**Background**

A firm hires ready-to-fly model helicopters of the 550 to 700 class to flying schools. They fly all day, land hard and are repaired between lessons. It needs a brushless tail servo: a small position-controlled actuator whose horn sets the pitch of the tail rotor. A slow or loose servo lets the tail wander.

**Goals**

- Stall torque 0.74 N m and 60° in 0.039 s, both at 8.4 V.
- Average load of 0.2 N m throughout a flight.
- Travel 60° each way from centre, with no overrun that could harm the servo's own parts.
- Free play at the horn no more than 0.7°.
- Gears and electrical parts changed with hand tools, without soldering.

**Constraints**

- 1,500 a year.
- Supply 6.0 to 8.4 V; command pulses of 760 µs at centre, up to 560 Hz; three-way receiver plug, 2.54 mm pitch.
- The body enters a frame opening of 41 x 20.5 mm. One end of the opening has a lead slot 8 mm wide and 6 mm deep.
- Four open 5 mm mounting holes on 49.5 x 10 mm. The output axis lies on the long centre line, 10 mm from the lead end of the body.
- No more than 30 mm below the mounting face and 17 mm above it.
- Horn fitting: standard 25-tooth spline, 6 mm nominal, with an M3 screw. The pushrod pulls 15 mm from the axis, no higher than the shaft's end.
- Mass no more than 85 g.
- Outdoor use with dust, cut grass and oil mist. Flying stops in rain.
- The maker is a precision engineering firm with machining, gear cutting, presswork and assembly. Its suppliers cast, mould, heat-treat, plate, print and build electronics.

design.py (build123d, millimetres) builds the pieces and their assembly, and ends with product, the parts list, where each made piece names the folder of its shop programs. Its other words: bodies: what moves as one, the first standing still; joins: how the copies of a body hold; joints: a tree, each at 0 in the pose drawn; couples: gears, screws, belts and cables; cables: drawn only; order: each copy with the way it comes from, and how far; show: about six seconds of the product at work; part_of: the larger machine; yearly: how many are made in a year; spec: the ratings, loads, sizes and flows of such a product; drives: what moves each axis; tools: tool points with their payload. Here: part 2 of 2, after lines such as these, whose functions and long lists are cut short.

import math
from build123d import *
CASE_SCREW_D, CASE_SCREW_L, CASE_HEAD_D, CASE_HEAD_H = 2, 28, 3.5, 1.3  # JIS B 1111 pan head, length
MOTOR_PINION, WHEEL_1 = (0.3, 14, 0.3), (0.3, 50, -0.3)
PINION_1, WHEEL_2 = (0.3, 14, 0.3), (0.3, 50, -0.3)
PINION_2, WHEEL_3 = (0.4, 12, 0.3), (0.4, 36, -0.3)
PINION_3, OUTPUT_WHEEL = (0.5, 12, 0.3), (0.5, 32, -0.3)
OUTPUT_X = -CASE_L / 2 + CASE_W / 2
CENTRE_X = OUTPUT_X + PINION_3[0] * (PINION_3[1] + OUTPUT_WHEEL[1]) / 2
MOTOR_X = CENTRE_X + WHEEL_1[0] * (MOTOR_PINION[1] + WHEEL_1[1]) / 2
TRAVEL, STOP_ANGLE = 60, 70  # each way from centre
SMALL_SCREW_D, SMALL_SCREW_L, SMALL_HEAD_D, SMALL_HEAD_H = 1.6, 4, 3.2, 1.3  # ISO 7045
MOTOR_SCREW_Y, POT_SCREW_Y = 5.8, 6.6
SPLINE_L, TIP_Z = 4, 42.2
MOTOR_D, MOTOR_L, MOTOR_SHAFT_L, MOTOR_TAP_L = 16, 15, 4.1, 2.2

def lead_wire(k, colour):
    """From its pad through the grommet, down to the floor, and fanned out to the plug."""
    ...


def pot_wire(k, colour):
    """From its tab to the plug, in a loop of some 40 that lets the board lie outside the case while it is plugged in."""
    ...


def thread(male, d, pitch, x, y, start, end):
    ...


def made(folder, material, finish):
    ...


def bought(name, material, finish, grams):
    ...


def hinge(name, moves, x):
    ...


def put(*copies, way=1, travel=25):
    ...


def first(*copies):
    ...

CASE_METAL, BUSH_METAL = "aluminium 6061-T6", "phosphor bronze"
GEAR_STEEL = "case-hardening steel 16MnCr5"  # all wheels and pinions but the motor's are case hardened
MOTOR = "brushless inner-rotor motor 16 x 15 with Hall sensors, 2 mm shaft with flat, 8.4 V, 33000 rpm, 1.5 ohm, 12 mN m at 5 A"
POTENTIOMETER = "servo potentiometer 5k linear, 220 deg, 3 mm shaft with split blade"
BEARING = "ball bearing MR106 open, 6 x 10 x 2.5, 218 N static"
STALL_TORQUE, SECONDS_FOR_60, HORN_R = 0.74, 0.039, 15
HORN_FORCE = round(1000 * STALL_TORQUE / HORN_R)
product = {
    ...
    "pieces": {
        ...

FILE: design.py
        "Bottom cover": made("bottom_cover", CASE_METAL, "aluminium"),
        "Output gear": made("output_gear", GEAR_STEEL, "#767c75 phosphated steel"),
        "First wheel": made("wheel_1", GEAR_STEEL, "steel"),
        "Second wheel": made("wheel_2", GEAR_STEEL, "steel"),
        "Third wheel": made("wheel_3", GEAR_STEEL, "steel"),
        "First pinion": made("pinion_1", GEAR_STEEL, "steel"),
        "Second pinion": made("pinion_2", GEAR_STEEL, "steel"),
        "Third pinion": made("pinion_3", GEAR_STEEL, "steel"),
        "Motor pinion": made("motor_pinion", "brass C360", "brass"),
        "Deck bush": made("deck_bush", BUSH_METAL, "bronze"),
        "Cover bush": made("cover_bush", BUSH_METAL, "bronze"),
        "Control board": made("control_board", "FR4", "green"),
        "Insulating sheet": made("insulating_sheet", "PET", "white plastic"),
        "Board pad": made("board_pad", "silicone", "grey rubber"),
        "Grommet": made("grommet", "rubber NBR", "black rubber"),
        "Motor stator": {**bought(MOTOR, "steel and copper", "nickel", 15.2),
                         "threads": [thread(False, SMALL_SCREW_D, 0.35, 0, y, 0, -MOTOR_TAP_L) for y in (-MOTOR_SCREW_Y, MOTOR_SCREW_Y)]},
        "Motor rotor": bought(MOTOR, "steel and neodymium", "steel", 2.4),
        "Potentiometer body": bought(POTENTIOMETER, "PBT-GF30", "black plastic", 0.8),
        "Potentiometer shaft": bought(POTENTIOMETER, "brass", "brass", 0.7),
        "Potentiometer plug": bought("JST SH plug SHR-03V-S-B, 3-way, 1 mm, keyed", "PBT-GF30", "white plastic", 0.04),
        "Potentiometer socket": bought("JST SH socket BM03B-SRSS-TB, 3-way, 1 mm, top entry", "PA6-GF30", "beige plastic", 0.08),
        "Fuse": bought("chip fuse 1206, 8 A, fast-acting, 32 V", "FR4", "white plastic", 0.01),
        "Upper bearing inner ring": bought(BEARING, "bearing steel", "steel", 0.27),
        "Upper bearing outer ring": bought(BEARING, "bearing steel", "steel", 0.29),
        "Lower bearing inner ring": bought(BEARING, "bearing steel", "steel", 0.27),
        "Lower bearing outer ring": bought(BEARING, "bearing steel", "steel", 0.29),
        "Centre pin": bought("hardened dowel pin 2 m6 x 16, steel, ISO 8734", "hardened steel, 60 HRC", "ground steel", 0.39),
        "Short pin": bought("hardened dowel pin 2 m6 x 12, steel, ISO 8734", "hardened steel, 60 HRC", "ground steel", 0.29),
        "Stop pin": bought("slotted spring pin ISO 8752 2 x 5, heavy duty, 2.82 kN", "spring steel", "oiled spring steel", 0.07),
        "Thrust washer": bought("shim washer 2.1 x 3.2 x 0.2, bronze", "phosphor bronze", "bronze", 0.01),
        "Case O-ring": bought("O-ring 35 x 0.6, NBR 70", "rubber NBR", "black rubber", 0.04),
        "Shaft O-ring": bought("O-ring 5 x 0.7, NBR 70", "rubber NBR", "black rubber", 0.01),
        "Case screw": {**bought("pan head screw M2x28, cross recess, JIS B 1111", "steel", "blackened steel", 0.65),
                       "threads": [thread(True, CASE_SCREW_D, 0.4, 0, 0, 0, -CASE_SCREW_L)]},
        "Motor screw": {"bought": "ISO7045 M1.6x4"},
        "Potentiometer screw": {"bought": "ISO7045 M1.6x4"},
        "Plug": bought("JR servo plug, 3-way, 2.54 mm, keyed, 5 A peak", "PBT-GF30", "black plastic", 0.5),
    },
    "bodies": {
        "case": ["Middle case-1"],
        "output shaft": ["Output gear-1", "Stop pin-1", "Lower bearing outer ring-1", "Upper bearing inner ring-1", "Shaft O-ring-1", "Potentiometer shaft-1"],
        "third gear": ["Third wheel-1", "Third pinion-1"],
        "second gear": ["Second wheel-1", "Second pinion-1"],
        "first gear": ["First wheel-1", "First pinion-1"],
        "rotor": ["Motor rotor-1", "Motor pinion-1"],
    },
    "joins": [
        ["Deck bush-1", "Middle case-1", "press"], ["Cover bush-1", "Top case-1", "press"], ["Cover bush-2", "Top case-1", "press"],
        ["Centre pin-1", "Deck bush-1", "press"], ["Short pin-1", "Middle case-1", "press"], ["Stop pin-1", "Output gear-1", "press"],
        ["First pinion-1", "First wheel-1", "press"], ["Second pinion-1", "Second wheel-1", "press"], ["Third pinion-1", "Third wheel-1", "press"],
        ["Motor pinion-1", "Motor rotor-1", "glue"],  # retaining compound
        ["Lower bearing outer ring-1", "Output gear-1", "press"],
        ["Control board-1", "Motor stator-1", "solder"], ["Potentiometer socket-1", "Control board-1", "solder"],
        ["Fuse-1", "Control board-1", "solder"],
        ["Potentiometer plug-1", "Potentiometer socket-1", "press"],  # friction lock
        ["Insulating sheet-1", "Bottom cover-1", "glue"],  # self-adhesive; its window locates the board pad
    ],
    "joints": [
        {**hinge("output", "output shaft", OUTPUT_X), "range": [-TRAVEL, TRAVEL]},
        hinge("gear 3", "third gear", CENTRE_X),
        hinge("gear 2", "second gear", MOTOR_X),
        hinge("gear 1", "first gear", CENTRE_X),
        hinge("motor", "rotor", MOTOR_X),
    ],
    "couples": [
        {"follows": "gear 3", "drive": "output", "ratio": -OUTPUT_WHEEL[1] / PINION_3[1], "between": ["Third pinion-1", "Output gear-1"]},
        {"follows": "gear 2", "drive": "gear 3", "ratio": -WHEEL_3[1] / PINION_2[1], "between": ["Second pinion-1", "Third wheel-1"]},
        {"follows": "gear 1", "drive": "gear 2", "ratio": -WHEEL_2[1] / PINION_1[1], "between": ["First pinion-1", "Second wheel-1"]},
        {"follows": "motor", "drive": "gear 1", "ratio": -WHEEL_1[1] / MOTOR_PINION[1], "between": ["Motor pinion-1", "First wheel-1"]},
    ],
    # Through lead, bridge and shunt the stalled motor takes 4.85 A at 8.4 V: 11.8 mN m x 102 x 0.68 efficiency is 0.82 N m, a tenth over the rating
    # (0.58 against 0.54 at 6 V). The output runs at 1940 degrees a second, and the train spins up in 4 ms: 60 degrees from rest take 35 ms (48 at 6 V).
    # Braking from full speed takes 4 of the 10 degrees between the end of travel and the stop.
    # The continuous rating is an estimate: 2 W in the winding, 25 K on the case.
    "drives": [{"joint": "output", "by": ["Motor stator-1", "Motor rotor-1"], "rated": 0.2, "peak": STALL_TORQUE, "speed": round(60 / SECONDS_FOR_60), "brake": False}],
    "tools": [{"on": "Output gear-1", "at": [OUTPUT_X, -HORN_R, TIP_Z], "payload_kg": round(HORN_FORCE / 9.81, 1)}],
    # Rails: 6.0 to 8.4 V from the receiver, 4.85 A at stall and 5 A peak, by the brown and red wires to J1, through the 8 A fuse F1, clamped by D1 and watched by U1; 5 V, 30 mA, from U2.
    # Motor: three half bridges Q1 to Q6, to its phase pins, which are soldered in J3. The shunt R16 and a comparator of U1 hold a reversal to 5 A.
    # Hall sensors: 5 V and three inputs of U1, to the motor's five sensor pins in J4.
    # Potentiometer: 5 V and an analogue input of U1, by three wires and a keyed plug in J2.
    # Command: a pulse of 760 us at centre, by the orange wire to J1 and a comparator input of U1, which takes pulses of 3.3 V or 5 V.
    # There is no brake, fan or stop button: the firmware works the winding's heat out from the shunt and turns a long stall down, and pulling the plug cuts the drive.
    "cables": [
        *[lead_wire(k, colour) for k, colour in enumerate(("#5a3a30", "#e02828", "#ff8a30"))],
        *[pot_wire(k, colour) for k, colour in enumerate(("black", "white", "red"))],
    ],
    # All screws go in with thread lock, and gears and pins are greased; neither is a piece
    "order": [
        first("Middle case-1"),
        put("Deck bush-1"),
        put("Centre pin-1", "Short pin-1"),
        put("Potentiometer body-1", "Potentiometer shaft-1", way=-1, travel=35),
        put("Potentiometer screw-1", "Potentiometer screw-2", way=-1),
        # Lead and motor are soldered to the board at the bench, in a jig that holds motor and board as the case does. The potentiometer is plugged in
        # while this unit lies beside the case. For service the unit comes out again on the two motor screws, with no unsoldering.
        {"group": "drive", "steps": [
            first("Control board-1"),
            put("Potentiometer socket-1"),
            put("Fuse-1", way=-1),
            put("Grommet-1"),
            {"group": "motor", "steps": [first("Motor stator-1", "Motor rotor-1"), put("Motor pinion-1")]},
            put("@motor"),
            put("Potentiometer plug-1"),
        ]},
        put("@drive", way=-1, travel=30),
        put("Motor screw-1", "Motor screw-2"),
        put("Plug-1"),
        {"group": "gear 1", "steps": [first("First wheel-1"), put("First pinion-1")]},
        put("@gear 1"),
        put("Thrust washer-1", "Thrust washer-2"),
        {"group": "gear 2", "steps": [first("Second wheel-1"), put("Second pinion-1")]},
        put("@gear 2"),
        # The lower bearing finds its spigot first; the gear, still out of mesh, is then turned until its slot drops over the potentiometer's blade.
        {"group": "output", "steps": [first("Output gear-1"), put("Stop pin-1"), put("Lower bearing inner ring-1", "Lower bearing outer ring-1", way=-1)]},
        put("@output"),
        {"group": "gear 3", "steps": [first("Third wheel-1"), put("Third pinion-1", way=-1)]},
        put("@gear 3"),
        put("Upper bearing inner ring-1", "Upper bearing outer ring-1"),
        put("Shaft O-ring-1"),
        put("Case O-ring-2"),
        {"group": "top", "steps": [first("Top case-1"), put("Cover bush-1", "Cover bush-2", way=-1)]},
        put("@top"),
        put("Case O-ring-1", way=-1),
        {"group": "bottom", "steps": [first("Bottom cover-1"), put("Insulating sheet-1"), put("Board pad-1")]},
        put("@bottom", way=-1),
        put("Case screw-1", "Case screw-2", "Case screw-3", "Case screw-4", way=-1, travel=35),
    ],
    "show": [
        {"move": {"output": TRAVEL}, "seconds": 1},
        {"move": {"output": -TRAVEL}, "seconds": 1.8},
        {"move": {"output": 25}, "seconds": 1},
        {"move": {"output": -15}, "seconds": 0.6},
        {"move": {"output": 10}, "seconds": 0.5},
        {"move": {"output": 0}, "seconds": 0.6},
    ],
    "part_of": "model helicopter",
    # The watts are those of a stall, which lasts seconds; at the continuous rating the servo takes about 10.
    "spec": {
        "size": [None, None, TIP_Z], "grams": 70, "volts": 8.4, "watts": 41,
        "mates": [["Output gear-1", "M3"]],
        "loads": [{"joint": "output", "newton_metres": STALL_TORQUE}, {"on": "Output gear-1", "newtons": HORN_FORCE, "way": [1, 0, 0], "at": [OUTPUT_X, 0, TIP_Z]}],
    },
}
